Subject: Bump-and-go robot for the autumn range

Hello,

We need a battery toy robot for children from three years, to sell in toy shops and supermarkets. It rolls rather than walks. When it runs into a wall or a chair leg it should find its own way out and carry on. While it rolls it swings its arms, flashes and talks. Our artist wants a space guard with a tinted visor, one fist and one arm that ends in a cannon.

We expect to sell 100,000 a year. This is a cheap product, so every piece and every minute of assembly counts.

It must stand, arms down, in our present carton: 220 mm wide, 280 mm high and 110 mm deep inside. With its cells it should weigh less than 500 g. On a hard floor we want at least 0.15 m/s in a steady direction, and it should turn away from an obstacle within a second. The arms should swing through at least 75 degrees, 20 times a minute or more.

Children will grab the arms while they move, and will want to leave one up and one down. Neither may do damage.

It runs on 4.5 V from ordinary AA cells and draws about 1.6 W in play. A parent changes the cells with a screwdriver, and the door's screw must not get lost. A cell put in backwards, or a motor held still, must do no harm.

The toy has to pass ASTM F963 for this age. The two loads that worry us are a 67 N pull on anything a child can grip, and a 133 N press on any surface, the soles included.

Please choose the construction, materials and suppliers yourselves.

Regards,
Product manager, toys

**Design reasoning**

**What the play asks for**

The toy will weigh about 4 N, and rolling on a hard floor takes perhaps 0.1 N. The hard loads come from the child: 67 N at the end of an arm, 133 N under a foot, and an arm held while the motor runs. At 100,000 a year and a low price, I want one motor, few wires and pieces that drop into open halves.

**Turning away without a sensor**

One way is two driven wheels with a bump switch. That needs a second motor of 17 g, a second gear train, and electronics that reverse a wheel. The other is one motor that drives a wheel unit free to swivel under the feet. When the toy is blocked, the drive walks the unit round until its wheels can roll again. I take the second, which needs neither sensor nor logic.

The unit is a 38 mm drum with two 22 mm tyres. A vertical shaft runs down its middle, and a ten-tooth pinion at its foot turns a 22-tooth crown gear on the axle. Only one wheel is fast on the axle. The other runs free, so the drum can pivot without scrubbing a tyre.

The drum must resist swivelling a little, or the toy wanders. A push F at the driven tyre twists the drum by F x (9.75 mm offset + 11/2.2 mm shaft reaction), about 14.8 mm x F. A greased face would give almost no resistance. A dry felt ring of 14 x 22 mm under the toy's weight gives about 3.5 N x 9 mm x 0.25 = 8 mN m. The drum then swivels at 8/14.8 = 0.54 N, well above the floor's drag and about half of what one tyre grips.

Two heel wheels, 54 mm apart, carry the back. The drum stands 6 mm ahead of the shells' parting, to keep the centre of mass behind the axle. Two skids, 1.3 mm off the floor, catch a nod.

**One motor, two ratios**

A 130-size motor should give about 0.5 mN m at 5,700 rpm on the 3.8 V that reach it. Its pinion drives one wheel below and one above.

- Down to the axle: 3.8 x 3.6 x 2.2 = 30 to 1. That is 190 rpm, or 0.22 m/s on a 22 mm tyre.
- Up to the arms: 3.8 to the fourth power = 208 to 1, or 27 swings a minute.

Four identical compound gears of 38 and 10 teeth, module 0.5, do most of this, so one mould serves them all. They are acetal and run free on 2 mm steel shafts.

Swivelling needs 0.54 N x 11 mm / 30 = 0.20 mN m at the motor. Each arm asks about 16 mN m, so lifting both takes up to 32 x 7.4/10 = 24 mN m at the crank, or 0.11 mN m at the motor. The total of 0.31 leaves about a third of the motor's torque for friction. That is enough on paper, but not generous.

**Arms that a child will grab**

A motor in each shoulder would add weight high up. Instead a 7.4 mm crank, a link and a 10 mm rocker swing both arms from the one train. The travel is 2 x asin(7.4/10) = 95 degrees, of which play in the pins may take 8.

Fixed arms would break the gears. A child's 10 N at 90 mm is 0.9 N m, which puts 90 N in the link and 70 N on a crank gear tooth 2 mm wide: 70/(2 x 0.5 x 0.3) = 230 MPa, far beyond acetal. So each arm has a toothed clutch on a 3 mm hexagon shaft. A spring compressed by 7.8 mm at 0.64 N/mm presses the teeth together with 5 N, and they should slip at about 55 mN m. With both clutches slipping, the same tooth sees about 29 MPa. The clutch also lets the child click each arm to its own angle.

The arm is held by a 14 mm journal with an 18 mm flange, trapped between the body shells. A sideways 67 N at the muzzle, 97 mm down, gives 6.5 N m. A ring 12 mm outside and 7.25 mm inside would have a section modulus of 147 mm³, so it would see about 44 MPa. That is close to the yield of ABS. At 14 mm outside the ring has 250 mm³ and sees 26 MPa. For the root, I pad the wall behind the journal to 2.4 mm, add two ribs and round the corner.

**Shells, sole and moulds**

Body, head, arms and forearms are front and rear halves in ABS with 1.6 mm walls. All moulded pieces are injection moulded, which this volume pays for, and the halves have draft away from the parting. A 1 mm lip on each front half lies in a rebate of the rear half. Screws enter from behind, so the front stays clean. Visor, chest dome, badge and instep guards are heat-staked, which saves screws.

A plain 1.6 mm sole would be soft over this span. It gets 6 mm ribs, ledges in the shells over its sides, and two legs of the gearbox pressed into sockets near its middle. The felt is die-cut, the round shafts are cold-headed wire, the hexagons are sawn bar and the contacts are stamped.

**Cells, switch and sound**

Three AA cells lie across the back behind one door. Cells in the legs would sit lower, but would need two doors and wires past the gearbox. The door has two tabs and one captive screw. Ribs stand 0.6 mm proud of each plus contact, so the flat end of a reversed cell can't touch it.

One board carries the voice chip, the chest lamp, a 0.75 A resettable fuse for the supply and one of 0.25 A for the motor alone. The slide switch only works a MOSFET, so a small bought switch is enough. A second board lights the eyes, and a 28 mm speaker faces the back of the head. Ten wires join these. None enters an arm or the drum, so none gets twisted.

**Putting it together**

The drum, motor, gears and rocker are laid in one gearbox half, and the other half is screwed on. The link, arms and sole follow. This whole unit goes into the front shell, which already holds the head and the sound board. The leads are plugged in and the back closes with eight screws. For repair the back comes off first, on leads long enough to unplug.

**Against the brief**

- Carton: met. The toy is 211 mm over the elbow discs, 261 mm high and about 97 mm from toes to heel wheels.
- Mass under 500 g: met on estimate, at 360 to 410 g with cells; to be weighed.
- Speed: met by calculation at 0.22 m/s; to be tested on worn cells.
- Steady direction: to be tested. It rests on the felt's friction, which dust and wear will change. On thick carpet the drum may keep turning.
- Turning away within a second: to be tested, also with the arms rising. By calculation the blocked drum turns at about 140 rpm, half a turn in 0.2 s, but I have not worked out how the body follows it.
- Arm swing: met by calculation, at about 87 degrees and 27 a minute on fresh cells.
- Grabbed and posed arms: to be tested. The clutch protects the gears by calculation, and lets each arm be set in steps of 30 degrees, but its slip torque depends on dry friction.
- 4.5 V and 1.6 W: met on estimate, 0.35 A x 4.5 V = 1.6 W.
- Cell door, captive screw and reversed cell: met as drawn. A washer keeps the screw on the door, and a reversed cell stops 0.6 mm short of its plus contact. Held motor: to be tested with its fuse.
- 67 N pull: to be tested. The journal's ring, at about 26 MPa, is the only place that I have worked out for this load. Its flange and rounded root, the elbow's narrower neck, the tyres and the staked pieces must follow before release.
- 133 N press: to be tested. I estimate 35 MPa in the sole. The head, visor and battery door still need their sums.
- The standard's drops and tipping: to be tested. The tyres stand close together, so the toy may lean onto a skid while the drum turns.
- The standard's sound and lead limits: open. The speaker's loudness has to be measured. The hexagons are drawn in leaded steel, which is allowed only out of a child's reach. They lie inside the shells, but a broken arm could bare them, so I should change them to a lead-free grade.
- Price: not costed. Moulds, bought parts and assembly time have to be priced before release.

design.py (build123d, millimetres) builds the pieces and their assembly, and ends with product, the parts list, where each made piece names the folder of its shop programs. Its other words: bodies: what moves as one, the first standing still; joins: how the copies of a body hold; joints: a tree, each at 0 in the pose drawn; holds_by: the pair that keeps a setting, or hand, or load; loops: pins that close a linkage; couples: gears, screws, belts and cables; followers: pushed along until they touch; rolls: how it runs on the floor; springs: their two ends; cables: drawn only; order: each copy with the way it comes from, and how far; show: about six seconds of the product at work; along: threaded on before the wire is fixed; yearly: how many are made in a year; spec: the ratings, loads, sizes and flows of such a product; turn: leaves its place by turning; drives: what moves each axis; tools: tool points with their payload. Part 1 of 3:

FILE: design.py
"""T13 bump-and-go toy robot. It faces -y; its shells part at y = 0."""
import math
from bisect import bisect
from functools import cache, partial

from build123d import *


FRONT, REAR = -1, 1
SHARP = "sharp"  # marks a corner in an outline; between corners the outline is a smooth curve
WALL = 1.6
DRAFT, PIN_DRAFT = 1, -0.6
BASE = (Align.CENTER, Align.CENTER, Align.MIN)

# Body. Rows are: height, half width, depth in front
TORSO = [(121, 29, 26, 24.5), (127, 31.3, 29.3, 27), (134, 35.8, 33.5, 30), (142, 42.5, 38, 33), (150, 47.7, 40.3, 34.8), (159, 49, 41.2, 35.5),
         (170, 46.8, 40.4, 35), (181, 42.7, 37.2, 33), (189, 38.7, 32.2, 29.7), (194, 33, 27, 26), (197.5, 25, 22.3, 22), (199.7, 19, 18.5, 18.5)]
PELVIS = [(72, 21, 16, 15), (86, 26.5, 22.5, 21.5), (100, 29.5, 26.6, 25), (114, 31, 28, 26), (129, 31, 28, 26)]
LEGS = [(20, 50.5, 28.5, 27.5), (33, 47.3, 26.6, 26), (44, 43.8, 25.6, 25), (54, 40.8, 25.5, 25), (70, 39.6, 26, 25),
        (88, 38.7, 26.5, 25.3), (104, 37.2, 26, 25), (120, 35, 24.5, 23.5)]
FEET = [(2, 55.5, 52, 41.5), (9, 56, 52.5, 42), (15, 55.3, 50.5, 40.5), (20, 53.5, 44.5, 36.5), (24, 50.8, 35.5, 30.5), (27.5, 46, 24, 22)]
TORSO_FULL, PELVIS_FULL, LEG_FULL, FOOT_FULL = 2.4, 2.6, 2.4, 3.2  # 2 is an ellipse, more is squarer
LEG_LOBE, FOOT_LOBE = 0.4, 0.43  # the middle of each leg, as a share of the half width
NECK_R, NECK_TOP = 20.5, 200.3
SHOULDER_Z, SHOULDER_X = 180, 54
SHOULDER = [(28, 6), (36, 13.7), (44, 19.3), (50, 21.2), (53, 21.1), (55.5, 19)]  # x, radius
PLATE_RISE, BELT_RISE, KNEE_RISE, RIM_RISE = 1.6, 1.5, 1.5, 2.7
CHEST_PLATE = [(0, 125.7), (9, 125.7, SHARP), (12.3, 134, SHARP), (12, 141.3, SHARP), (30, 148), (46, 157),
               (55, 163.5, SHARP), (55, 197, SHARP), (40, 190.5), (26, 183.7),
               (12, 178.3, SHARP), (15.7, 167), (13, 158), (5.6, 151.8, SHARP), (5.2, 144.2, SHARP), (0, 144.2)]
CHEST_WING = [(55, 163.5, SHARP), (55, 197, SHARP), (40, 190.3), (26, 183.2), (18.5, 176), (17, 165), (15.5, 154), (19, 146), (30, 148.3), (46, 157)]
NECKLINE = [(0, 190.8), (11, 192.5), (18.5, 196.5), (23, 202, SHARP), (0, 202)]
BELT = [(0, 83.3, SHARP), (7.2, 89.3, SHARP), (14.3, 100, SHARP), (15, 116.6, SHARP), (26, 117),
        (38, 118, SHARP), (38, 127.5, SHARP), (20, 125.7), (0, 125.2)]
THIGHS = [(0, 82.3, SHARP), (7.7, 88.6), (16, 100.3), (24, 109), (32, 116.8, SHARP), (44, 114, SHARP), (60, 15, SHARP), (0, 15)]
KNEE_PADS = [(0, 55.8, SHARP), (18, 52.4), (32, 54.7), (46, 62, SHARP), (46, 73, SHARP), (33, 79), (20, 82.7), (9, 79.8), (0, 73.2, SHARP)]
KNEE_BROWS = [(0, 70.7, SHARP), (10, 75.7), (21, 77.3), (33, 75.6), (47, 72, SHARP), (47, 74.5, SHARP),
              (33, 80.2), (20, 83.6), (9, 80.8), (0, 74.2, SHARP)]
KNEE_RIMS = [(0, 55, SHARP), (18, 51.7), (32, 54), (47, 61.5, SHARP), (47, 63.7, SHARP), (32, 56.3), (18, 54), (0, 57.3, SHARP)]
KNEE_CREASE = [(29.3, 55, SHARP), (30.5, 55.3, SHARP), (28, 78, SHARP), (26.8, 78, SHARP)]
SHIN_CREASE = [(32.6, 40, SHARP), (33.8, 40, SHARP), (30.7, 54.5, SHARP), (29.5, 54.2, SHARP)]
CREASE_RISE = 0.35
TOE_CAP = [(11, 8, SHARP), (41, 8, SHARP), (40, 15), (35, 20), (26, 21.5), (17, 20), (12, 15)]
HIP_TAB = dict(low=90.5, high=113, x_low=44.8, x_high=43.2, deep=7, ribs=4, foot=4.6)
KNEE_DISC = dict(at=(38, 69.5), tilt=3, steps=[(10.3, 5.2), (5, 7.2)])  # steps: radius, height
ANKLE_DISC = dict(at=(44.5, 31.5), tilt=12, steps=[(11.5, 6.5), (8, 10)])
CHEST_DIMPLES = [(24.6, 175, 4.6), (30.7, 177.7, 6), (36.2, 180.5, 7.4)]  # x, z, diameter
PLATE_DIMPLE, CROTCH_DIMPLE = (0, 139.8, 3.4), (77.2, 4)
CHEST_SLOTS = [(151.6, 4), (149.1, 7), (146.7, 5)]  # z, length
DOME_Z, DOME_D, DOME_SEAT = 167, 20, -38.2
BADGE = [(0, 100.8), (3.5, 102.6), (9.3, 109.5), (11.5, 115.5), (9.3, 119.6), (0, 120.7)]
BADGE_SEAT, BADGE_Z = -27.2, 113
GUARD_AT, GUARD_SIZE, GUARD_SEAT = (22, 32), (23, 11), -23.6

# Head
FACE = [(22.8, 202.5), (26.3, 210.5), (28.2, 219), (28.7, 229), (27.6, 240), (23.1, 249.5), (13, 256.4), (0, 258.7)]  # radius, height
HEAD_LONG = 1.13  # depth over width
JAW_Z, CAP_RISE = 204.6, 2.7
CAP_FRONT = [(0, 250), (13, 248), (24.8, 241.7, SHARP), (26.8, 235.5), (27.4, 227, SHARP), (37, 227, SHARP), (37, 266, SHARP), (0, 266)]
CAP_REAR = [(0, 214), (15, 216), (23, 221), (27.4, 227, SHARP), (37, 227, SHARP), (37, 266, SHARP), (0, 266)]
CAP_ROOM_FRONT = [(0, 250.3), (13, 248.3), (25, 243), (37, 240, SHARP), (37, 266, SHARP), (0, 266)]
CAP_ROOM_REAR = [(0, 214.3), (15, 216.5), (24, 224), (37, 230, SHARP), (37, 266, SHARP), (0, 266)]
VISOR = [(0, 209.1), (8, 209.1, SHARP), (8.6, 206, SHARP), (14.5, 207.6), (20.5, 213.5), (23, 223), (21.8, 232),
         (15.5, 236.5), (5.8, 237.4, SHARP), (4.8, 233.6, SHARP), (0, 233.6)]
VISOR_RIM = [(0, 202), (21, 202, SHARP), (23.8, 211), (25.7, 222), (24.6, 232.7), (17.5, 238.7), (0, 239.8)]
VISOR_FACE, VISOR_BACK = -0.1, -1.5  # under the face's skin
VISOR_BEAD = 0.4  # the rise of the border round this pane
VISOR_PANE = [(0, 210.5), (9.2, 210.5, SHARP), (9.8, 207.6, SHARP), (14, 208.9), (19.3, 214.2), (21.5, 223), (20.6, 231.2),
              (15.1, 235.1), (6.9, 236.1, SHARP), (5.9, 232.2, SHARP), (0, 232.2)]
VISOR_END = -17.8  # its side edges end blunt
VISOR_TABS = [(11.5, 234.3), (12, 210.6)]
TAB_W, TAB_T, TAB_SPREAD, TAB_HEAD = 4.5, 1.2, 0.45, 0.8  # the tabs are heat-staked behind the face
FACE_INSIDE = VISOR_BACK * 0.9 - WALL
CREST = [(0, 233.9), (4.3, 233.9, SHARP), (5.3, 239.5, SHARP), (4.2, 243.6), (2.2, 247, SHARP), (0, 247)]
FOREHEAD = [(0, 238), (9.7, 238, SHARP), (11.8, 249.5, SHARP), (0, 251.5)]
CHEEK = [(23.9, 207, SHARP), (33, 209, SHARP), (33, 219, SHARP), (26.7, 218.6, SHARP)]
JAW_VENT = dict(x=22.6, z=207.4, wide=2.6, high=1.5, pitch=2.1, lean=0.55, ribs=3, rise=2.1)
CHIN = dict(half=7.3, top=208.7, front=-32, plate_half=12.5, plate_front=-28)
EAR = dict(at=(24, 222.3), tilt=0, steps=[(10.3, 11.2), (6.5, 13.1)], neck=(8.7, 8.4))
EYE_X, EYE_Z = 12.8, 222.5

# Arms, drawn hanging from the shoulder line; x is that of the left arm
ARM_POSE, ARM_SWING = 25, 90
ARM_X = SHOULDER_X + 0.4
# X, bottom, top, depth
ARMOUR = [(52, -21, 20.5, 19.5), (55.5, -24.6, 24.5, 22), (60, -27, 28.3, 23.3), (68, -27, 29.8, 23.6), (77, -24.5, 28.6, 22.3), (86, -19, 23, 17.5)]
ARMOUR_FACE_X, ARMOUR_SLANT, ARMOUR_CROWN = 72.8, 18, 160
ARMOUR_CREST = dict(z=15, x=68, r=20, half=11)
ARMOUR_STRAP = [(60.5, -17), (63.8, -15.3), (65.2, -10), (69.3, 4), (74.5, 22, SHARP), (58.5, 22, SHARP), (56.8, 4), (56.5, -10), (57.3, -15.3)]
ARMOUR_SCOOP = [(58.8, -5, SHARP), (64.3, -5, SHARP), (67.2, 4.5, SHARP), (62.5, 3.8), (58.8, 0.5, SHARP)]
ARMOUR_HEEL = dict(rise=1.5, inset=1.3, bottom=-28, front=-23, rear=-13)  # a pad under the armour, and where it ends on each half
ARMOUR_DOT, ARMOUR_DIMPLE = (60.8, -10.5), (64.5, 12, 2.6)
FOREARM_X, ELBOW_Z, TUBE_R, TUBE_BEND = 85, -22, 10, 20
GAUNTLET = [(10.6, -21), (14, -28), (16, -37), (16.4, -47), (15.4, -58)]  # radius, z
CANNON = [(16, -58.5), (16, -61), (14.7, -61.6), (13.8, -73), (12.6, -73.6), (10.8, -89)]
CUFF = [(15.9, -58.5), (15.7, -61), (14.3, -61.6), (13.6, -66), (10, -67), (9.3, -74)]
FIST = dict(z=-77.5, r=11.6, fingers=4, pitch=5.6)
THUMB = dict(x=-9.2, z=-73.5, r=5.2, front=12.5, rear=7)
WRIST_RING = dict(at=(-3, -70), d=6, bore=3.2, front=11.8)
ELBOW_DISC = dict(at=(11, -40.5), tilt=0, steps=[(8.7, 9.4)])
FOREARM_PANEL = [(0, -56.5), (8, -56.5, SHARP), (9, -40, SHARP), (4.5, -35, SHARP), (4, -26, SHARP), (0, -26)]
FOREARM_STUD = (0, -31, 4)  # x, z, diameter
FOREARM_GATE_X = 8
FOREARM_TOP, ELBOW_NECK, ELBOW_FLANGE = ELBOW_Z - 0.2, 5.5, 7  # half widths of the square neck and its flange
CANNON_FIN = dict(z=(-76, -48), tip=(-70, -58), out=19.5, thick=3)
MUZZLE = dict(seat=-80, tip=-97, barrels=5, circle=5.5, d=6.6, bore=4.2, flange=19.8, flats=17.8)
JOURNAL_D, JOURNAL_X, FLANGE_D, FLANGE_X = 14, 48, 18, (50.4, 52.1)
WEB_Z = FLANGE_D / 2 + 1.2  # webs over and under the flange take a pull on the arm
FLANGE_CHAMFER, GROOVE_RAMP = 0.4, 0.7  # they lead the flange into its groove
# Behind the journal the wall is padded, and two ribs tie it to the armour's outer wall; they bear a 67 N pull at the hand
ARM_PAD, ARM_RIB_Z, ARM_RIB_T, JOURNAL_ROOT = 0.8, 8.15, 1.2, 0.4

# Seams: a lip on each front half lies in a rebate of the rear half, and keepers stand behind it at these places (x, z)
SEAM_SKINS, SEAM_H, SEAM_GAP = (0.82, 1.58), 1, 0.05  # how far under the skin the lip begins and ends
BODY_KEEPERS = [(side * x, z) for x, z in ((54, 15), (40, 50), (37, 85), (29, 121), (40, 142), (43, 197)) for side in (1, -1)]
HEAD_KEEPERS = [(side * x, z) for x, z in ((10, 259), (24, 249)) for side in (1, -1)]
ARM_KEEPERS = [(68, 33), (56, -17), (91, -11)]
CANNON_KEEPERS = [(side * x, z) for x, z in ((13, -28), (13, -64), (11, -75)) for side in (1, -1)]
FIST_KEEPERS = [(0, -85), *((side * x, z) for x, z in ((13, -28), (14, -54)) for side in (1, -1))]

# Screwed joints: x, z, and the y at which boss and well meet
BOSS_D, PILOT_D, CLEAR_D, WELL_D, SPIGOT = 5.2, 2.1, 2.9, 5.5, 1.2  # for 2.6 mm tapping screws
SMALL_BOSS_D, SMALL_PILOT_D, SMALL_CLEAR_D = 4.8, 1.8, 2.6  # for 2.3 mm tapping screws
BODY_SCREWS = [(side * x, z, y) for x, z, y in ((37, 188.5, SPIGOT), (39, 150, -9), (28, 96, -9), (37, 29, -8)) for side in (1, -1)]
HEAD_SCREWS = [(0, 252, -8), (17.8, 213, -4), (-17.8, 213, -4)]
ARM_SCREWS = [(67, 15, -7), (80, -10.5, SPIGOT)]
FOREARM_SCREWS = [(0, -32.5, -3), (0, -53.5, -3)]
PEG_D, PEG_HEAD_D, PEG_HEAD_H = 2.2, 3.4, 0.9  # heat-staked pegs
INSET_GAP = 0.4  # round dome, badge and guards, for the scars of their gates
DOME_PEGS, BADGE_PEGS, GUARD_PEGS = [(-6.5, 0), (6.5, 0)], [(-5, 2.5), (5, 2.5)], [(-6, 0), (6, 0)]
HEAD_SPIGOT, HEAD_FLANGE, SHUT_OFF = 10, 12.5, 3  # two half widths, and the draft of notches

# Sole
RIM_Z, LIP, SOLE_Z = 4, 2, 6
CARRIER_D, SOLE_RING_D = 38, 48
WORKS_Y = -6  # the turntable stands ahead of the centre of mass, so that the toy rests on tyres and heels wherever its arms are
HEEL_X, HEEL_Y, HEEL_D, HEEL_W, HEEL_PIN = 27, 35.5, 16, 5, 12
LEDGE_X, SOLE_RIB_T, SOLE_RIB_H, SOLE_RIB_Y = 50.4, 1.1, 6, 26  # ledges over its sides, and ribs, bear a push from below
# Two legs of the gearbox are pressed into sockets of the sole; they carry it into the shells, and prop its middle
LEG_X, LEG_W, LEG_T, TENON_W, TENON_L = 25.5, 5, 2.4, 3, 4
SKID_AT, SKID_D, SKID_Z = (38.5, -39), 9, 1.3  # skids clear the floor, and catch the toy when it nods or leans

# Battery bay, for three IEC LR6 (AA) cells, and the switch
PACK = [(0, 122), (16, 124.6), (29.8, 131), (34.3, 140), (34.7, 158), (34.7, 177), (31.3, 185.3), (16, 187.5), (0, 187.7)]
PACK_Y, DOOR_RIM = 38, 3.2
CELL_D, CELL_L, CELL_Y, CELL_Z, CELL_PITCH = 14.3, 50.3, 28.9, 159, 15
VOLTS = 4.5
CELL_ZS = [CELL_Z + k * CELL_PITCH for k in (-1, 0, 1)]
TROUGH_D, CONTACT_X, CONTACT_T, CONTACT_W, TANG_W, TANG_L = 14.8, 28.2, 0.5, 5.8, 3.4, 6.2
CONTACT_FOOT, CONTACT_TOP, STRAP_W = 6.8, 4.9, 2.2  # from the cell's axis; a strap joins the two plates of a bridge
TANG_BEND = dict(down=2.3, radius=0.5, angle=60)  # each tang is bent over behind the floor of its trough
COLLAR_D, COLLAR_H = 3.85, 1  # each plate has a drawn collar, which meets the cell's pip or is crimped into the end turn of a spring
CELL_WAYS = (1, -1, 1)  # the end at which each cell has its plus
# Two fenders stand proud of each plus contact. The pip (5.5 at most, 1 high at least) passes between them; a flat minus end can't
FENDER_GAP, FENDER_T, FENDER_PROUD = 6.1, 1.4, 0.6
CELL_SPRING = dict(wire=0.5, outer=4.8, active_coils=5, free_length=8.5, fitted_length=2 * CONTACT_X - COLLAR_H - CELL_L)
DOOR_SCREW_Z, DOOR_TAB_X, DOOR_TAB_W, DOOR_TOP = 130.3, 11, 6, 184.2
DOOR_SEAT, DOOR_HEAD_Y, RETAINER_T = PACK_Y - 3.6, PACK_Y - 2.2, 0.3
SWITCH_Z, SWITCH_Y, SWITCH_HOLES, SWITCH_TRAVEL, SWITCH_LEVER = 191.5, 18.5, 15, 3, 3
KNOB_W, KNOB_FLANGE, KNOB_YS = 5.4, 7.4, (18.8, 21.7, 31)  # its foot, the top of its flange, its top

# Boards and speaker
BOARD_Y, BOARD_Z, BOARD_SIZE, BOARD_T, BOARD_HOLES = -28, 160, (44, 32), 1.2, [(-17.5, 0), (17.5, 0)]
SOCKETS = {"supply": (-13, -11.5, 3), "motor": (17.5, -11.5, 2), "head": (-12, 11.5, 4)}  # on the board: x, y, poles; JST PH, 2 mm pitch
EYE_BOARD_Y, EYE_BOARD_SIZE, EYE_BOARD_HOLES, EYE_PADS = -14.5, (34, 12), [(-6, 0), (6, 0)], (1.8, -3.5)
SPEAKER_D, SPEAKER_H, SPEAKER_RIM, SPEAKER_Y, SPEAKER_Z = 28, 5, 1.1, 26, 230
CLAMP_X, CLAMP_Y, CLAMP_T = 19.3, 16.5, 1.4
GASKET_BORE, GASKET_T, GASKET_FITTED = 24, 2, 1.35
WIRE_D, FORK_X, FORK_Y, FORK_ZS = 0.9, -21, -15, (112, 78)  # two forks keep the motor's leads off the link

# Gear train, module 0.5, 20 degrees
MODULE, PRESSURE, SHIFT, BACKLASH = 0.5, 20, 0.3, 0.1
PINION, WHEEL, CROWN, AXLE_CROWN = 10, 38, 36, 22  # teeth
PINION_TIP, PINION_W, WHEEL_W = 3.1, 4.5, 2
CROWN_TIP, CROWN_ROOT = 2.1, 3.25  # from the pinion's axis. With all play taken up, 0.8 of the depth is left: a contact ratio of 1.2
CENTRES = MODULE * (PINION + WHEEL) / 2
SHAFT_D, PRESSED_D, SEATED_D, RUNNING_D = 2, 1.98, 2.02, 2.15  # the shafts are knurled where they are pressed in
# Every press ends on a stop: the floor of a blind bore, a collar headed on the shaft, or the hub next to it
BORE_FLOOR, SHAFT_COLLAR_D, SHAFT_COLLAR_W, LEAD_IN = 0.8, 3.2, 0.8, 0.3
TYRE_D, RIM_D, TYRE_W, TYRE_X = 22, 17.6, 4.5, 9.75
HUB_D, HUB_W, TYRE_ROOM = 4.4, 6.3, 0.8  # a wheel runs against its ribs by its hub, so that the tyre stays clear of the cover
AXLE_Z = TYRE_D / 2
CARRIER_LOW, CARRIER_TOP, CARRIER_NECK_D, CARRIER_NECK_TOP, CARRIER_SCREW_Y = 2.5, 25, 6, 30.6, 12
CARRIER_DOME = 8
# The toy's weight stands on a dry felt ring, which holds the heading with about 8 mN m: the turntable swivels at a push of about 0.5 N,
# five times the drag of a hard floor and half of what the tyre grips
FELT_BORE, FELT_D, FELT_T = 14, 22, 1.6
CROWN_Z, CROWN_HUB = 35.6, (4.3, 1.6)  # root of the big crown's teeth; its hub below and above them
FIRST_Z = CROWN_Z + CROWN_ROOT
MOTOR_Z, MOTOR_X = FIRST_Z + CENTRES, 5
MOTOR = dict(d=20.1, flats=15.1, body=25, boss=6.1, rear_boss=10, shaft=9, tags=6.6)  # a flat FA-130 can
GEAR_X, GEAR_STEP = 13.2, 3.5  # outer face of the first wheels; each further one stands a step inward
GEAR_BOSS, GEAR_PLAY = 0.4, 0.15  # the compound gears run free on their shafts, between two ribs
GEAR_ZS = [MOTOR_Z + k * CENTRES for k in (1, 2, 3)]
CRANK_Z = GEAR_ZS[-1] + CENTRES
GEAR_PLACES = [(GEAR_X, FIRST_Z), *((GEAR_X - k * GEAR_STEP, z) for k, z in enumerate(GEAR_ZS))]
CRANK_GEAR_X, CRANK_GEAR_HUB = GEAR_X - 3 * GEAR_STEP, 1.7
SHAFT_END, SHAFT_POINT = 18.8, 0.3
UPRIGHT_Z, UPRIGHT_L, AXLE_L, CRANK_SHAFT_L = 15.9, 20.5, 34.6, 28.6
# Length, where a collar starts, and the bands that are knurled; the shafts are plain where they run
SHAFTS = dict(gear=(24, None), long_gear=(34.6, None), upright=(UPRIGHT_L, None, (0.4, 3.6), (15.6, 20.1)),
              axle=(AXLE_L, AXLE_L / 2 + CROWN_ROOT - SHAFT_COLLAR_W, (21, 30)),
              crank=(CRANK_SHAFT_L, CRANK_SHAFT_L - SHAFT_END + CRANK_GEAR_X - WHEEL_W - CRANK_GEAR_HUB - SHAFT_COLLAR_W, (0.4, 4.4), (9.2, 12.4)))
CASE_WALL, CASE_DEEP, MAST_DEEP = 1.5, 12.3, 6.2
CASE_LOW = CARRIER_TOP + FELT_T
CASE_ROOMS = [(-13.5, 17.1, CASE_LOW, MOTOR_Z), (-22, 17.1, MOTOR_Z - 9.4, MOTOR_Z + 9.4), (-3.5, 17.1, MOTOR_Z, CRANK_Z + 12)]  # x0, x1, z0, z1
MAST = (-3.5, 8.5, CRANK_Z + 8, SHOULDER_Z + 7)
MAST_RAMP = (114, 160)  # between these heights it leans back to the shoulder line
CASE_SCREWS = [(-17.7, 31.5, 1), (21.3, 31.5, -1), (-7.7, 69, 1), (21.3, 106, -1), (12.7, 168, -1)]  # x, z, and the side on which the case lies
CASE_PEGS, CASE_PEG_D = [(-8, 45), (9, 45), (7, 97)], 2.8

# Linkage and clutches
CRANK_R, ROCKER_R, LINK_L, LINK_T, LINK_W, PIN_D = 7.4, 10, 81.1, 2.4, 4.4, 4.4
LINK_RIB = dict(wide=1.6, high=1.8, short=14)  # against buckling when both arms are forced
LEVER_X, LEVER_T, PIN_L = 10.8, 2, 3
# A hexagon shaft is pressed into each end of the rocker, and a toothed hub onto each shaft. A spring presses a toothed slider on the hub,
# so that its force stays in the shaft. The slider's square flange lies between the arm's ribs: it turns the arm, and keeps it on.
# The dry teeth slip at about 55 mN m; an arm asks 16
ROCKER_HUB_D, ROCKER_GRIP, CROSS_AF, CROSS_X, CROSS_L = 7, 7, 3, 0.8, 66
CLUTCH_D, CLUTCH_TEETH, CLUTCH_DEEP, CLUTCH_FLANGE, SLIDER_X, SLEEVE_D, SLIDER_W = 15, 12, 1, 1.6, 38, 7, 16
CLUTCH_X = ARM_X + WALL + ARM_PAD + CLUTCH_DEEP + 0.15 + CLUTCH_FLANGE  # the slider's face
HUB_X, HUB_END = CLUTCH_X + CLUTCH_DEEP + 0.12, CROSS_X + CROSS_L + 1.2
CLUTCH_SPRING = dict(wire=0.6, outer=5.6, active_coils=16, free_length=35, fitted_length=SLIDER_X - LEVER_X)
LIFT, LIFT_LEAN = math.hypot(SHOULDER_Z - CRANK_Z, WORKS_Y), math.degrees(math.atan2(-WORKS_Y, SHOULDER_Z - CRANK_Z))
# The rocker's dip at the two dead centres. They lie 95 degrees apart, of which the play of the pins takes about 8
ROCKER_DIPS = [math.degrees(math.asin((LIFT ** 2 + ROCKER_R ** 2 - reach ** 2) / (2 * LIFT * ROCKER_R))) - LIFT_LEAN
               for reach in (LINK_L - CRANK_R, LINK_L + CRANK_R)]
ROCKER_LOW = (sum(ROCKER_DIPS) + ARM_SWING) / 2  # its dip when the arms hang


def tan(degrees):
    return math.tan(math.radians(degrees))


def polar(radius, degrees):
    return radius * math.cos(math.radians(degrees)), radius * math.sin(math.radians(degrees))


def half(solid, side):
    """What lies in front of the parting, or behind it."""
    return solid & Solid.make_box(400, 100, 600, Plane((-200, min(0, 100 * side), -300)))


def pair(solid):
    return [solid, solid.mirror(Plane.YZ)]


def facing(y, x=0, z=0):
    """A sketch plane across the pull; sketches read x, z."""
    return Plane((x, y, z), x_dir=(1, 0, 0), z_dir=(0, -1, 0))


def block(x0, x1, z0, z1, y0, y1, draft=DRAFT):
    """A block that has these sizes at y0 and narrows by its draft toward y1."""
    less = abs(y1 - y0) * tan(draft)
    ends = [Wire.make_polygon([(x0 + d, y, z0 + d), (x1 - d, y, z0 + d), (x1 - d, y, z1 - d), (x0 + d, y, z1 - d)]) for y, d in ((y0, 0), (y1, less))]
    return Solid.make_loft(ends, ruled=True)


def post(x, z, y0, y1, d, draft=0.0):
    """A round post or hole along y, d across at y0 and growing by its draft toward y1."""
    plane, length = Plane((x, y0, z), x_dir=(0.6, 0, 0.8), z_dir=(0, y1 - y0, 0)), abs(y1 - y0)
    return Solid.make_cone(d / 2, d / 2 + length * tan(draft), length, plane) if draft else Solid.make_cylinder(d / 2, length, plane)


def rod(x0, x1, z, d, y=0, side=FRONT):
    """A round seat or shaft along x."""
    return Solid.make_cylinder(d / 2, abs(x1 - x0), Plane((min(x0, x1), y, z), x_dir=(0, -side, 0), z_dir=(1, 0, 0)))


def curve(points, grow):
    """Points along the smooth curve through (radius, height) points, moved outward by grow."""
    line = Edge.make_spline([Vector(r, h) for r, h in points])
    return [(line @ (i / 120)) + (line % (i / 120)).cross(Vector(0, 0, 1)) * grow for i in range(121)]


def radius_at(points, height):
    i = min(max(bisect([p.Y for p in points], height), 1), len(points) - 1)
    a, b = points[i - 1], points[i]
    return a.X + (b.X - a.X) * (height - a.Y) / (b.Y - a.Y)


def girth(z, left, right, depth, side, full, lobe, lean=2):
    """Half a section across a limb, running a little past the parting and leaning in from it for draft. With a lobe, the middle of one
    leg, it is two legs that meet in a groove."""
    middle = lobe or (left + right) / 2

    def point(degrees):
        c, s = polar(1, degrees)
        r = (abs(c) ** full + abs(s) ** full) ** (-1 / full)
        return Vector(middle + (right - middle - tan(lean) * depth * r * s) * r * c, side * depth * r * s, z)

    end = next(a / 10 for a in range(900, 1800) if point(a / 10).X <= 0) if lobe else 188
    count = 10 if lobe else 14
    points = [point(-8 + (end + 8) * i / count) for i in range(count + 1)]
    runs = [points]
    if lobe:
        points[-1] = Vector(0, points[-1].Y, z)
        runs.append([Vector(-p.X, p.Y, z) for p in reversed(points)])
    edges = [Edge.make_spline(run, parameters=list(range(count + 1))) for run in runs]
    return Wire([*edges, Edge.make_line(runs[-1][-1], points[0])])


def trunk(rows, side, grow, full, lobe=0.0, count=13, lean=2):
    """Half of a smooth body lofted through rows of (height, left, right, depth), its skin moved outward by grow."""
    lefts, rights, depths = (curve([(abs(row[k]), row[0]) for row in rows], grow) for k in (1, 2, 3))
    heights = [rights[round(i * 120 / (count - 1))].Y for i in range(count)]
    plain = curve([(row[2], row[0]) for row in rows], 0)
    sections = [girth(z, -radius_at(lefts, z), radius_at(rights, z), radius_at(depths, z), side, full, lobe * radius_at(plain, z), lean)
                for z in heights]
    return half(Solid.make_loft(sections), side)


def upright(rows, side):
    return [(z, -wide, wide, front if side == FRONT else rear) for z, wide, front, rear in rows]


def symmetric(right):
    """A whole outline from its right half, which starts and ends on the middle line."""
    points = right + [(-p[0], *p[1:]) for p in reversed(right[1:-1])]
    straight = lambda i: points[i][0] == 0 and SHARP not in points[i] and SHARP in points[i - 1] and points[i - 1][1] == points[i][1]
    return [p for i, p in enumerate(points) if not straight(i)]


def traced(outline, step):
    """An anticlockwise outline as runs from corner to corner; each run lists places, with the way outward at each."""
    corners = [i for i, p in enumerate(outline) if SHARP in p]
    places = [Vector(p[0], p[1]) for p in outline]
    if corners:
        lines = [Edge.make_spline((places * 2)[a:b + 1]) for a, b in zip(corners, [*corners[1:], corners[0] + len(places)])]
    else:
        loop = Edge.make_spline(places, periodic=True)
        lines = [loop.trim(0, 0.5), loop.trim(0.5, 1)]
    out = lambda line, t: (line % t).cross(Vector(0, 0, 1))
    mitre = lambda a, b: (a + b) / max(1 + a.dot(b), 0.5)
    runs = []
    for before, line, after in zip([lines[-1], *lines], lines, [*lines[1:], lines[0]]):
        count = max(2, round(line.length / step))
        ways = [mitre(out(before, 1), out(line, 0)), *(out(line, i / count) for i in range(1, count)), mitre(out(line, 1), out(after, 0))]
        runs.append([(line @ (i / count), way) for i, way in enumerate(ways)])
    return runs


def walled(rings):
    """The solid inside ruled walls that join ring to ring; a ring is runs of points, and the first and last are flat."""
    rings = [[Edge.make_spline(run, parameters=list(range(len(run)))) for run in ring] for ring in rings]
    walls = [Face.make_surface_from_curves(a, b) for low, high in zip(rings, rings[1:]) for a, b in zip(low, high)]
    return Solid(Shell([Face(Wire(rings[0])), *walls, Face(Wire(rings[-1]))])).fix()


def moved_out(place, way, out, y):
    return Vector(place.X + way.X * out, y, place.Y + way.Y * out)


def prism(outline, y0, y1, out=0.0, draft=DRAFT, step=2.5):
    """An outline, moved outward by out at y0, drawn to y1 and narrowing by its draft."""
    runs = traced(outline, step)
    return walled([[[moved_out(*spot, *end) for spot in run] for run in runs] for end in ((out, y0), (out - abs(y1 - y0) * tan(draft), y1))])


def hit(solid, x, z, side):
    """Where the skin lies over x, z, and its normal there; None beside it."""
    found = solid.find_intersection_points(Axis((x, 99 * side, z), (0, -side, 0)))
    return max(found, key=lambda f: f[0].Y * side) if found else None


def depth_of(solid, x, z, side):
    found = hit(solid, x, z, side)
    return abs(found[0].Y) if found else 0


def bevelled(outline, under, over, side, bevel, out=0.0, rise=0.0):
    """A tool along the pull whose walls follow an outline, and lean in by bevel between the skins of two bodies; they lean further where
    they face up a slope."""
    def ruling(place, way):
        foot = moved_out(place, way, out + bevel / 2, 0)
        found = hit(under, foot.X, foot.Z, side)
        lean = rise * max(0, -found[1].X * way.X - found[1].Z * way.Y) if found else 0
        top = moved_out(place, way, out - bevel / 2 - lean, 0)
        low = (abs(found[0].Y) if found else 0) - 0.6
        high = max(depth_of(over, top.X, top.Z, side) + 0.6, low + 2, 0 if found else 7)
        return [moved_out(place, way, *level) for level in ((out + bevel / 2 + 0.3, -8 * side), (out + bevel / 2, low * side),
                (out - bevel / 2 - lean, high * side), (out - bevel / 2 - lean - 0.3, 70 * side))]

    runs = [[ruling(*spot) for spot in run] for run in traced(outline, 4)]
    for run, following in zip(runs, [*runs[1:], runs[0]]):
        run[-1] = following[0]
    return walled([[[points[k] for points in run] for run in runs] for k in range(4)])


def relief(skin, side, outline, rise, bevel=1.2):
    """A panel with bevelled edges that stands rise above a skin."""
    return skin(side, rise) & bevelled(outline, skin(side, 0), skin(side, rise), side, bevel, rise=0.7 * rise)


def under_relief(skin, side, outline, rise, wall):
    """The room behind such a panel, which keeps the wall even."""
    return skin(side, rise - wall) & bevelled(outline, skin(side, -wall), skin(side, rise - wall), side, 1, -wall, 0.7 * rise)


def dimple(solid, x, z, d, deep=0.5):
    """The ball that presses a shallow dimple into a front face."""
    place, normal = hit(solid, x, z, FRONT)
    r = (d * d / 4 + deep * deep) / (2 * deep)
    return Solid.make_sphere(r, Plane(place + normal * (r - deep), x_dir=normal,
                                      z_dir=normal.cross(Vector(1, 0, 0)))) & Solid.make_cylinder(d / 2 + 1.5,
                                              4, Plane(place - normal * 2, z_dir=normal))


def turned(profile, side, axis=Axis.Z):
    """Half a body of revolution about z or x, from its outline in the parting plane."""
    face = profile if isinstance(profile, Face) else Face(Wire.make_polygon([(x, 0, z) for x, z in profile]))
    return Solid.revolve(face, 180 * side * (1 if axis.direction.Z else -1), axis)


def disc(side, grow, at, tilt, steps, neck=None):
    """A stepped round cap on a joint, facing +x from at; its faces are coned for draft."""
    with BuildSketch(Plane.XZ) as outline:
        points = [(-2, 0), (-2, steps[0][0] + grow)]
        if neck:
            points = [(-2, 0), (-2, neck[0] + grow), *([(neck[1], neck[0]), (neck[1] + 0.2, steps[0][0])] if grow == 0 else [])]
        start = len(points)
        for (r, high), inner in zip(steps, [*(s[0] for s in steps[1:]), 0]):
            r = min(r, neck[0]) if neck and grow else r
            points += [(high + grow - (r - inner) * tan(6), r + grow), (high + grow, inner + grow if inner else 0)]
        Polygon(*reversed(points), align=None)
        if grow == 0:
            fillet([v for v in outline.vertices() if any(abs(v.X - x) + abs(v.Y - r) < 0.01 for x, r in points[start::2])], 0.8)
    return Pos(at[0], 0, at[1]) * Rot(0, -tilt, 0) * turned(outline.sketch.face(), side, Axis.X)


def bosses(screws, side, far=60):
    """Screw bosses in a front half, and the wells that take their tips in a rear half."""
    if side == FRONT:
        return [post(x, z, y, -far, BOSS_D, 0.8) for x, z, y in screws if y > -far]
    return [post(x, z, y - SPIGOT, far, WELL_D + 2.5, 0.7) for x, z, y in screws if y - SPIGOT < far]


def screw_holes(screws, side, skin):
    """Pilot holes cored down to the wall; or the wells' bores, clearance holes and spigot seats."""
    if side == FRONT:
        floor = lambda x, z: min(depth_of(skin, x + u, z + v, side) for u, v in ((1, 0), (-1, 0), (0, 1), (0, -1))) - WALL
        return [post(x, z, y + 1, -floor(x, z), PILOT_D, PIN_DRAFT) for x, z, y in screws]
    return [tool for x, z, y in screws for tool in (post(x, z, y + WALL, 60, WELL_D, 0.7),
                                                    post(x, z, y - 1, y + WALL + 1, CLEAR_D), post(x, z, y, y - 2, BOSS_D + 0.15, 5))]


def on_parting(room):
    """Where a rear half's room lies open."""
    return room.faces().filter_by(Plane.XZ).group_by(Axis.Y)[0].sort_by(SortBy.AREA)[-1]


def boxed(solids, gap):
    spare = Vector(gap, gap, gap)
    return [Solid.make_box(*(box.size + spare * 2), Plane(box.min - spare)) for box in (solid.bounding_box() for solid in solids)]


def rebate(room, wall=SEAM_SKINS[0] - SEAM_GAP, deep=SEAM_H + 2 * SEAM_GAP):
    """room gives the inside of the rear half for a wall."""
    return Solid.extrude(on_parting(room(wall)), (0, deep, 0))


def keeper(room, x, z):
    """A rib on the rear wall, notched for the lip, that reaches past the parting."""
    rim = on_parting(room(WALL))
    place = rim.outer_wire().closest_points((x, 0, z))[0]
    out = rim.edges().sort_by(lambda edge: edge.distance_to(place))[0].tangent_at(place).cross(Vector(0, 1, 0))
    out *= -1 if rim.is_inside(place + out * 0.3) else 1
    at = Pos(place) * Rot(0, -math.degrees(math.atan2(out.Z, out.X)), 0)
    rib = at * block(-2.2, 0.5, -0.5, 0.5, -1.5, 25, -0.6)
    root = rib & room(SEAM_SKINS[0])
    tooth = at * block(-2.2, 0.5, -0.5, 0.5, -1.5, 0, -0.6)
    return root.fuse(tooth) - at * block(-0.04, 3, -2, 2, SEAM_H + 2 * SEAM_GAP + 0.1, -2, -3)


def seamed(shell, side, room, breaks, keepers):
    """A half shell with its lip, or with its rebate and keepers. The seam stops short of the ribs and openings in breaks."""
    with BuildPart() as part:
        add(shell)
        if side == FRONT:
            lip = rebate(room, SEAM_SKINS[0], SEAM_H) - Pos(0, -1, 0) * rebate(room, SEAM_SKINS[1], SEAM_H + 2)
            add([run for run in lip.cut(*boxed(breaks, 0.6)).solids() if run.volume > 3])
        else:
            add(rebate(room).cut(*boxed(breaks, 0.3)), mode=Mode.SUBTRACT)
            add([keeper(room, *place) for place in keepers])
    return part.part


# The skins. Each gives the half on one side, moved outward by grow; a wall's inside is the same skin with grow = -WALL

@cache
def torso(side, grow):
    return trunk(upright(TORSO, side), side, grow, TORSO_FULL, count=16)


@cache
def pelvis(side, grow):
    return trunk(upright(PELVIS, side), side, grow, PELVIS_FULL, count=6)


@cache
def legs(side, grow):
    return trunk(upright(LEGS, side), side, grow, LEG_FULL, LEG_LOBE, count=10)


@cache
def feet(side, grow):
    return trunk(upright(FEET, side), side, grow, FOOT_FULL, FOOT_LOBE, count=9)


@cache
def thigh_tops(side):
    return bevelled(symmetric([(p[0], p[1] - 1.8, *p[2:]) for p in reversed(THIGHS)]), pelvis(side, 0), legs(side, 0), side, 3.2)


def shoulder(side, grow):
    points = [Vector(p.Y, 0, p.X) for p in curve([(r, x) for x, r in SHOULDER], grow)[::12]]
    first, last = points[0], points[-1]
    rim = Wire([Edge.make_spline(points), *Wire.make_polygon([last, (last.X, 0, 0), (first.X, 0, 0), first], close=False).edges()])
    return Pos(0, 0, SHOULDER_Z) * (turned(Face(rim), side, Axis.X) & block(0, SHOULDER_X + grow, -40, 40, 0, 40 * side, 0.75))


def neck(side, grow, low, high):
    return half(Solid.make_cylinder(NECK_R + grow, 30, Plane((0, 0, 185), x_dir=(0, -side, 0))), side) & block(-30, 30, low, high, 0, 30 * side, 0.75)


def hip_tab(side):
    low, high, ribs = HIP_TAB["low"], HIP_TAB["high"], HIP_TAB["ribs"]
    edge = lambda k, less: (HIP_TAB["x_low"] + (HIP_TAB["x_high"] - HIP_TAB["x_low"]) * k / ribs - less, low + (high - low) * k / ribs)
    outline = [(33, high, SHARP), (33, low, SHARP), *(p for k in range(ribs) for p in ((*edge(k, 1.3), SHARP), edge(k + 0.5, 0))),
               (*edge(ribs, 1.3), SHARP)]
    return prism(outline, 0, HIP_TAB["deep"] * side, draft=3, step=1.5)


def hip_tab_foot(side):
    low, high, foot = HIP_TAB["low"] - 0.6, HIP_TAB["high"] + 0.6, HIP_TAB["foot"]
    outline = [(34.8, high), (35.8, low), (HIP_TAB["x_low"] - foot, low), (HIP_TAB["x_high"] - foot - 0.6, high)]
    return prism([(*p, SHARP) for p in outline], 0, (HIP_TAB["deep"] + 0.8) * side, draft=3)


def pack(grow, y, bevel=0.4):
    """The hump on the back that holds the cells."""
    levels = [(grow + (PACK_Y - at) * tan(1.5) - less, at) for at, less in ((3, 0), (y - bevel, 0), (y, bevel))]
    return walled([[[moved_out(*spot, *level) for spot in run] for run in traced(symmetric(PACK), 5)] for level in levels])


@cache
def body_skin(side):
    with BuildPart() as skin:
        add(torso(side, 0))
        if side == FRONT:
            add(relief(torso, side, symmetric(CHEST_PLATE), PLATE_RISE, 1.6))
        add(relief(torso, side, symmetric(NECKLINE), 0.6, 0.6) & block(-30, 30, 185, NECK_TOP - 0.8, 0, 40 * side))
        add(neck(side, 0, 195, NECK_TOP))
        add(pair(shoulder(side, 0)))
        add(pelvis(side, 0))
        add(relief(pelvis, side, symmetric(BELT), BELT_RISE))
        add(legs(side, 0) & thigh_tops(side))
        add(relief(legs, side, symmetric(KNEE_PADS), KNEE_RISE, 0.6))
        add(relief(legs, side, symmetric(KNEE_BROWS), RIM_RISE, 1.6))
        add(relief(legs, side, symmetric(KNEE_RIMS), RIM_RISE - 0.2, 1.0))
        add(feet(side, 0) & block(-70, 70, RIM_Z, 50, 0, 60 * side, 0.6))
        if side == FRONT:
            add(pair(relief(feet, side, TOE_CAP, 1)))
            add(pair(relief(legs, side, KNEE_CREASE, KNEE_RISE + CREASE_RISE, 0.6)))
            add(pair(relief(legs, side, SHIN_CREASE, CREASE_RISE, 0.6)))
        else:
            add(pack(0, PACK_Y, 1.3))
        for fitting in hip_tab(side), hip_tab_foot(side), disc(side, 0, **KNEE_DISC), disc(side, 0, **ANKLE_DISC):
            add(pair(fitting))
    return skin.part


@cache
def face(side, grow):
    points = [Vector(p.X, 0, p.Y) for p in curve([*FACE, (-FACE[-2][0], FACE[-2][1])], grow)[::6] if p.X > 3]
    top = Vector(0, 0, FACE[-1][1] + grow)
    line = Edge.make_spline([*points, top], tangents=[points[1] - points[0], (-1, 0, 0)])
    rim = Wire([line, *Wire.make_polygon([top, (0, 0, points[0].Z), points[0]], close=False).edges()])
    return turned(Face(rim), side).transform_geometry(Matrix([[1, 0, 0, 0], [0, HEAD_LONG, 0, 0], [0, 0, 1, 0], [0, 0, 0, 1]]))


def jaw_vent():
    """Three short louvres in front of the cheek."""
    places = [(JAW_VENT["x"] + k * JAW_VENT["lean"], JAW_VENT["z"] + k * JAW_VENT["pitch"]) for k in range(JAW_VENT["ribs"])]
    return [block(x, x + JAW_VENT["wide"], z, z + JAW_VENT["high"], -7, -24, 1) & face(FRONT, JAW_VENT["rise"]) for x, z in places]


@cache
def head_skin(side):
    chin_z = NECK_TOP + 0.1
    with BuildPart() as skin:
        add(face(side, 0))
        if side == FRONT:
            add(relief(face, side, symmetric(FOREHEAD), 0.5, 0.5))
            add(relief(face, side, symmetric(VISOR_RIM), 1.4))
            add(relief(face, side, symmetric(CREST), 2.2, 0.8))
        add(relief(face, side, symmetric(CAP_FRONT if side == FRONT else CAP_REAR), CAP_RISE, 1.6))
        add(pair(relief(face, side, CHEEK, 0.9, 0.6)))
        if side == FRONT:
            add([rib for louvre in jaw_vent() for rib in pair(louvre)])
        add(block(-50, 50, JAW_Z, 280, 0, 50 * side), mode=Mode.INTERSECT)
        add(neck(side, 0, chin_z, 208))
        add(pair(disc(side, 0, **EAR)))
        if side == FRONT:
            add(block(-CHIN["plate_half"], CHIN["plate_half"], chin_z + 0.3, JAW_Z + 1.5, -12, CHIN["plate_front"]))
            add(block(-CHIN["half"] - 0.6, CHIN["half"] + 0.6, chin_z + 0.2, CHIN["top"] + 0.2, -17, CHIN["front"] + 0.5, 1.5))
            add([block(-CHIN["half"] + 0.5, CHIN["half"] - 0.5, chin_z + 0.8 + 2.5 * k, chin_z + 2.9 + 2.5 * k,
                       CHIN["front"] + 0.8, CHIN["front"], 15) for k in range(3)])
    return skin.part


ALONG_X = Plane((0, 0, 0), x_dir=(0, 0, 1), y_dir=(0, -1, 0))  # lays an upright loft along the shoulder line


@cache
def drum(side, grow):
    return ALONG_X * trunk(ARMOUR, -side, grow, 2.1, count=9)


def armour_bounds(side, grow):
    """Between the joint face and the slanted, crowned outer face."""
    slanted = Pos(ARMOUR_FACE_X, 0, 0) * Rot(0, ARMOUR_SLANT, 0) * Plane((-ARMOUR_CROWN, 0, -70), x_dir=(-1, 0, 0)).location
    return (slanted * Solid.make_cylinder(ARMOUR_CROWN + grow, 140)) & block(ARM_X - grow, 120, -50, 50, 0, 40 * side, 0.75)


def armour_crest(side, grow):
    x, r, wide = ARMOUR_CREST["x"], ARMOUR_CREST["r"] + grow, ARMOUR_CREST["half"] + grow
    foot = r - 9 - grow
    arc = Edge.make_three_point_arc((x - wide, 0, foot), (x, 0, r), (x + wide, 0, foot))
    rim = Wire([arc, *Wire.make_polygon([arc @ 1, (x + wide + 1, 0, 0), (x - wide - 1, 0, 0), arc @ 0], close=False).edges()])
    return Pos(0, 0, ARMOUR_CREST["z"]) * turned(Face(rim), side, Axis.X)


def arm_tube(side, grow):
    bend = Axis((FOREARM_X - TUBE_BEND, 0, ELBOW_Z), (0, -1, 0))
    mouth = Face(Wire.make_circle(TUBE_R + grow, Plane((FOREARM_X, 0, ELBOW_Z), x_dir=(0, -side, 0))))
    return Solid.revolve(mouth.rotate(bend, -5), 87, bend) & block(50, 110, ELBOW_Z - grow, 30, 0, 20 * side)


def arm_collar(side, grow):
    rim = [(-4, 0), (-4, 17 + grow), (4.3 + grow / 2, 12.4 + grow), (5 + grow, 0)]
    return Pos(ARMOUR_FACE_X - 1.6, 0, -4.6) * Rot(0, ARMOUR_SLANT + 4, 0) * turned(rim, side, Axis.X)


@cache
def upper_arm_skin(side):
    with BuildPart() as skin:
        add(drum(side, 0) & armour_bounds(side, 0))
        fillet(skin.faces().filter_by(GeomType.CYLINDER)[0].edges().filter_by(lambda e: abs((e @ 0.5).Y) > 1), 1.5)
        if side == FRONT:
            add(relief(drum, side, ARMOUR_STRAP, 1.3, 1.0) - prism(ARMOUR_SCOOP, -14, -28, -0.2, -1.5))
        add(armour_crest(side, 0) & armour_bounds(side, -2))
        heel = block(50, 70, ARMOUR_HEEL["bottom"], ARMOUR_HEEL["front" if side == FRONT else "rear"], 0, 30 * side, 3)
        add(drum(side, ARMOUR_HEEL["rise"]) & armour_bounds(side, -ARMOUR_HEEL["inset"]) & heel)
        add(arm_collar(side, 0))
        add(arm_tube(side, 0))
    return skin.part


@cache
def gauntlet(side, grow, steps=()):
    """The forearm about its own axis: a smooth barrel, then the steps of the cannon or the cuff."""
    barrel = Edge.make_spline([(r + grow * (1.05 if z > -35 else 1), 0, z) for r, z in GAUNTLET])
    steps = [(r + grow, 0, z - grow) for r, z in steps[2 if grow else 0:]]
    end = steps[-1][2] if steps else GAUNTLET[-1][1]
    rim = Wire([barrel, *Wire.make_polygon([barrel @ 1, *steps, (0, 0, end - 1), (0, 0, GAUNTLET[0][1]), barrel @ 0], close=False).edges()])
    return turned(Face(rim), side) & block(-30, 30, -120, FOREARM_TOP + min(grow, 0), 0, 30 * side)


def thumb(side, grow):
    high, r = THUMB["front" if side == FRONT else "rear"] + grow, THUMB["r"] + grow
    stub = post(THUMB["x"], THUMB["z"], 0, high * side, 2 * r, -3)
    return stub.fillet(r - 1.6, [stub.edges().filter_by(GeomType.CIRCLE).sort_by(SortBy.RADIUS)[0]])


def cannon_fin():
    wide = CANNON_FIN["thick"] / 2
    ends = ((wide + 0.3, 10, CANNON_FIN["z"]), (wide - 0.3, CANNON_FIN["out"], CANNON_FIN["tip"]))
    return Solid.make_loft([Wire.make_polygon([(-x, y, z[0]), (x, y, z[0]), (x, y, z[1]), (-x, y, z[1])]) for x, y, z in ends], ruled=True)


def knuckles(side, grow):
    """Four curled fingers side by side."""
    count, pitch, r = FIST["fingers"], FIST["pitch"], FIST["r"]
    wide = count * pitch / 2
    if grow:
        edges = Wire.make_polygon([(-wide - grow + 0.9, 0, r - 2 + grow), (wide + grow - 0.9, 0, r - 2 + grow)], close=False).edges()
    else:
        starts = [-wide + k * pitch for k in range(count)]
        edges = [Edge.make_three_point_arc((x, 0, r - 2), (x + pitch / 2, 0, r), (x + pitch, 0, r - 2)) for x in starts]
    rim = Wire([*edges, *Wire.make_polygon([edges[-1] @ 1, (wide + 1 + grow, 0, 0), (-wide - 1 - grow, 0, 0), edges[0] @ 0], close=False).edges()])
    return Pos(0, 0, FIST["z"]) * turned(Face(rim), side, Axis.X)

@cache
def forearm_skin(side, cannon):
    with BuildPart() as skin:
        add(gauntlet(side, 0, tuple(CANNON if cannon else CUFF)))
        add(relief(gauntlet, side, symmetric(FOREARM_PANEL), 0.8, 0.8))
        add(pair(disc(side, 0, **ELBOW_DISC)))
        if side == FRONT:
            x, z, d = FOREARM_STUD
            add(post(x, z, -12, -18, d + 2, -15) & gauntlet(side, 1.5))
        if not cannon:
            add(knuckles(side, 0))
            add(thumb(side, 0))
            if side == FRONT:
                at, front = WRIST_RING["at"], -WRIST_RING["front"]
                add(post(*at, front, -6, WRIST_RING["d"], 3) - post(*at, front - 1, front + 1.8, WRIST_RING["bore"], -6))
        elif side == REAR:
            add(cannon_fin())
    return skin.part


# Body shells

def bay(grow):
    """Three troughs for AA cells, open to the back."""
    low, high, r = CELL_ZS[0], CELL_ZS[-1], TROUGH_D / 2 + grow
    wide = CONTACT_X + CONTACT_T + 0.3 + grow
    with BuildPart() as troughs:
        add(block(-40, 40, low - r - 0.3, high + r + 0.3, 45, CELL_Y - 1, 0.9))
        add(block(-40, 40, low, high, CELL_Y, CELL_Y - 4.6 - grow, 0))
        add([rod(-40, 40, z, 2 * r, CELL_Y, REAR) for z in CELL_ZS])
        add(block(-wide, wide, low - 20, high + 20, 45, 15, 0.7), mode=Mode.INTERSECT)
    return troughs.part


def fenders():
    """The ribs beside each plus contact; their ramps lead the cell in."""
    x, top, inner = CONTACT_X - COLLAR_H - FENDER_PROUD - 0.07, CELL_Y + CONTACT_TOP - STRAP_W - 0.4, FENDER_GAP / 2
    rib = block(x, CONTACT_X + 1.6, -FENDER_T / 2, FENDER_T / 2, CELL_Y - TROUGH_D / 2 - 0.2, top, 0.6)
    rib = rib.chamfer(1, None, [rib.faces().sort_by(Axis.Y)[-1].edges().sort_by(Axis.X)[0]])
    return [Pos(0, 0, z + side * (inner + FENDER_T / 2)) * (rib if way > 0 else rib.mirror(Plane.YZ))
            for z, way in zip(CELL_ZS, CELL_WAYS) for side in (1, -1)]


def inset_pockets(grow):
    """Flat-floored pockets for the dome, the badge and the instep guards."""
    x, z = GUARD_AT
    guard = [(x + u, z + v) for u, v in guard_outline()]
    out = INSET_GAP + grow
    return [post(0, DOME_Z, DOME_SEAT + grow, -50, DOME_D + 2 * out, 3), prism(symmetric(BADGE), BADGE_SEAT + grow, -40, out, -3),
            *pair(prism(guard, GUARD_SEAT + grow, -31, out, -3))]


def guard_outline():
    u, v = GUARD_SIZE[0] / 2, GUARD_SIZE[1] / 2
    return symmetric([(0, -v), (u - 6, -v), (u - 1.4, 1 - v), (u, 0), (u - 1.4, v - 1), (u - 6, v), (0, v)])


def rear_pockets(grow):
    """The bay, the seat of the door's screw and the slot of the switch's knob."""
    x, z = (KNOB_W + SWITCH_TRAVEL) / 2 + 0.4 + grow, KNOB_W / 2 + 0.15 + grow
    return [bay(grow), post(0, DOOR_SCREW_Z, DOOR_SEAT - grow, 45, 8.6 + 2 * grow, 1),
            block(-x, x, SWITCH_Z - z, SWITCH_Z + z, KNOB_YS[1] + 0.2 if grow else SWITCH_Y + 2.5, 36, -1)]


def body_openings(side, past=0.0):
    """Seats for the head and the arms, where the parting crosses them."""
    return [block(-HEAD_SPIGOT - 0.1, HEAD_SPIGOT + 0.1, 190, NECK_TOP + 1 + past, 0, (HEAD_SPIGOT + 0.1) * side, SHUT_OFF),
            *pair(rod(JOURNAL_X, SHOULDER_X + 1 + past, SHOULDER_Z, JOURNAL_D + 0.3, side=-side))]


def groove_ramps(side):
    """The mouth of the groove for each arm's flange."""
    x, high = SHOULDER_X - WALL, FLANGE_D / 2 + 0.5
    ramp = Face(Wire.make_polygon([(x + u, y * side, SHOULDER_Z - high) for u, y in ((-0.3, 0), (GROOVE_RAMP, 0), (-0.3, 2))]))
    return pair(Solid.extrude(ramp, (0, 0, 2 * high)))


def door_tab_windows(low=-0.7, high=2, y0=31, y1=PACK_Y - WALL + 0.1):
    return pair(block(DOOR_TAB_X - DOOR_TAB_W / 2 - 0.4, DOOR_TAB_X + DOOR_TAB_W / 2 + 0.4, DOOR_TOP + low, DOOR_TOP + high, y0, y1))


def sole_opening(side, less=0.0):
    opening = trunk(upright(FEET[:3], side), side, less - WALL - LIP, FOOT_FULL, FOOT_LOBE, count=3, lean=SHUT_OFF + 0.5)
    return opening & block(-70, 70, 0, SOLE_Z + 2, 0, 60 * side, 0)


def hip_tab_room(side, wall):
    low, high = HIP_TAB["low"] + wall, HIP_TAB["high"] - wall
    outline = [(30, high), (30, low), (HIP_TAB["x_low"] - 1.1 - wall, low), (HIP_TAB["x_high"] - 1.1 - wall, high)]
    return prism([(*p, SHARP) for p in outline], 0, (HIP_TAB["deep"] - wall) * side, draft=3)


@cache
def body_room(side, wall):
    with BuildPart() as room:
        add(torso(side, -wall) & block(-60, 60, 110, NECK_TOP - 2 * wall, 0, 50 * side))
        if side == FRONT:
            add(pair(under_relief(torso, side, CHEST_WING, PLATE_RISE - 0.25, wall)))
            add(block(-4, 4, CASE_LOW, 88, 0, WORKS_Y - CASE_DEEP - 0.65))  # the groove between the legs clears gearbox and turntable
            add(Pos(0, WORKS_Y, AXLE_Z) * carrier_drum(CARRIER_TOP - AXLE_Z, CARRIER_DOME, -0.9) & block(-9, 9, AXLE_Z + 5, CASE_LOW, -15, -30))
        else:
            add(pack(-wall, PACK_Y - WALL - 0.1 - wall))
        add(neck(side, -wall, 190, NECK_TOP - wall))
        add(pair(shoulder(side, -wall)))
        add(pelvis(side, -wall))
        add(legs(side, -wall) & Pos(0, -0.5 * wall * side, -1.5 * wall) * thigh_tops(side))
        add(under_relief(legs, side, symmetric(KNEE_PADS), KNEE_RISE - 0.2, wall))
        add(feet(side, -wall) & block(-70, 70, RIM_Z + wall * 0.88, 50, 0, 60 * side, 0.6))
        add(pair(hip_tab_room(side, wall)))
        add([*pair(disc(side, -wall, **KNEE_DISC)), *pair(disc(side, -wall, **ANKLE_DISC))])
        add(inset_pockets(wall) if side == FRONT else rear_pockets(wall), mode=Mode.SUBTRACT)
    return room.part


def wire_fork(z):
    rib = block(FORK_X - 2.6, FORK_X + 2.6, z - 0.5, z + 0.5, FORK_Y + 2.5, -40, -0.6)
    return rib - block(FORK_X - WIRE_D - 0.1, FORK_X + WIRE_D + 0.1, z - 2, z + 2, FORK_Y - 0.7, FORK_Y + 3, -2)


def body_fittings(side):
    """Bosses, posts and ribs that stand in the room."""
    fittings = [*bosses(BODY_SCREWS, side), *(post(x, z, WORKS_Y + (CASE_DEEP + 0.2) * side, 40 * side, BOSS_D, 0.6) for x, z in CASE_PEGS),
                *pair(block(FLANGE_X[0] - 1.4, FLANGE_X[0] - 0.4, SHOULDER_Z - 25, SHOULDER_Z + 25, 0, 25 * side, -0.6))]
    for z in SHOULDER_Z - WEB_Z, SHOULDER_Z + WEB_Z:
        fittings += pair(block(FLANGE_X[0] - 0.9, SHOULDER_X - 0.8, z - 0.5, z + 0.5, 0.2 * side, 25 * side, -0.6))
    fittings += pair(block(LEDGE_X, 60, SOLE_Z + WALL + 0.45, SOLE_Z + WALL + 1.75, 0, 45 * side, -0.55))
    if side == FRONT:
        fittings += [post(-x, BOARD_Z + y, BOARD_Y, -50, SMALL_BOSS_D, 0.6) for x, y in BOARD_HOLES]
        fittings += [wire_fork(z) for z in FORK_ZS]
        for x in 14, 38:  # hold the sole's toes down
            rib = block(x - 0.5, x + 0.5, SOLE_Z + WALL + 0.25, 30, -41, -60, -0.6)
            fittings += pair(rib.chamfer(1, None, [rib.faces().sort_by(Axis.Y)[-1].edges().sort_by(Axis.Z)[0]]))
        return fittings
    fittings += [*pair(post(SWITCH_HOLES / 2, SWITCH_Z, SWITCH_Y, 40, SMALL_BOSS_D, 0.6)),
                 post(0, DOOR_SCREW_Z, PACK_Y - 10.5, 40, SMALL_BOSS_D, 0.6)]
    # Bear on the heel pins
    return fittings + [rib for x in (HEEL_X - 4.6, HEEL_X + 4.6) for rib in pair(block(x - 0.5, x + 0.5, HEEL_D / 2 + 1.1, 30, HEEL_Y - 2, 50, -0.6))]


def body_shell(side):
    with BuildPart() as shell:
        add(body_skin(side))
        add(bosses(BODY_SCREWS, side, 0))
        add(body_room(side, WALL).cut(*body_fittings(side)), mode=Mode.SUBTRACT)
        add([sole_opening(side), *body_openings(side), *groove_ramps(side)], mode=Mode.SUBTRACT)
        add(screw_holes(BODY_SCREWS, side, body_skin(side)), mode=Mode.SUBTRACT)
        add([post(x, z, WORKS_Y + (CASE_DEEP - 1) * side, (depth_of(body_skin(side), x, z, side) - 2.4) * side, CASE_PEG_D + 0.2, PIN_DRAFT)
             for x, z in CASE_PEGS], mode=Mode.SUBTRACT)
        add([post(x, z, WORKS_Y + CASE_DEEP * side, WORKS_Y + (CASE_DEEP + 1.2) * side, CASE_PEG_D + 1.2, -30)
             for x, z in CASE_PEGS], mode=Mode.SUBTRACT)
    breaks = [*body_fittings(REAR), *groove_ramps(REAR), block(-70, 70, 0, SOLE_Z + WALL + 1, 0, 2), block(-24, 24, 190, 205, 0, 2)]
    return seamed(shell.part, side, partial(body_room, REAR), breaks, BODY_KEEPERS)


def chest_slot(z, length):
    with BuildSketch(facing(-30)) as slot:
        SlotArc(Edge.make_three_point_arc((-length / 2, z - length / 9), (0, z), (length / 2, z - length / 9)), 1.1)
    return Solid.extrude(slot.sketch.face(), (0, -20, 0))


@cache
def make_body_front():
    pegs = [*((x, DOME_Z + z) for x, z in DOME_PEGS), *((x, BADGE_Z + z) for x, z in BADGE_PEGS),
            *((side * GUARD_AT[0] + x, GUARD_AT[1] + z) for x, z in GUARD_PEGS for side in (1, -1))]
    with BuildPart() as front:
        add(body_shell(FRONT))
        add(inset_pockets(0), mode=Mode.SUBTRACT)
        add([post(x, z, -18, -45, PEG_D + 0.15) for x, z in pegs], mode=Mode.SUBTRACT)
        add([post(0, DOME_Z, -30, -45, 6.6), *(chest_slot(*slot) for slot in CHEST_SLOTS)], mode=Mode.SUBTRACT)
        add([post(-x, BOARD_Z + y, BOARD_Y + 1, BOARD_Y - 10, SMALL_PILOT_D, PIN_DRAFT) for x, y in BOARD_HOLES], mode=Mode.SUBTRACT)
        add([dimple(body_skin(FRONT), side * x, z, d, 0.4) for x, z, d in CHEST_DIMPLES for side in (1, -1)], mode=Mode.SUBTRACT)
        add(dimple(torso(FRONT, PLATE_RISE), *PLATE_DIMPLE), mode=Mode.SUBTRACT)
        groove = depth_of(legs(FRONT, 0), 0.1, CROTCH_DIMPLE[0], FRONT)
        add(post(0, CROTCH_DIMPLE[0], 0.4 - groove, -groove - 2.5, CROTCH_DIMPLE[1] - 2, 30), mode=Mode.SUBTRACT)
    return front.part


def contact_slots():
    return [block(x - CONTACT_T / 2 + 0.02, x + CONTACT_T / 2 - 0.02, z - TANG_W / 2 + 0.02, z + TANG_W / 2 - 0.02, 15, CELL_Y - 6, 0)
            for z in CELL_ZS for x in (CONTACT_X + CONTACT_T / 2, -CONTACT_X - CONTACT_T / 2)]
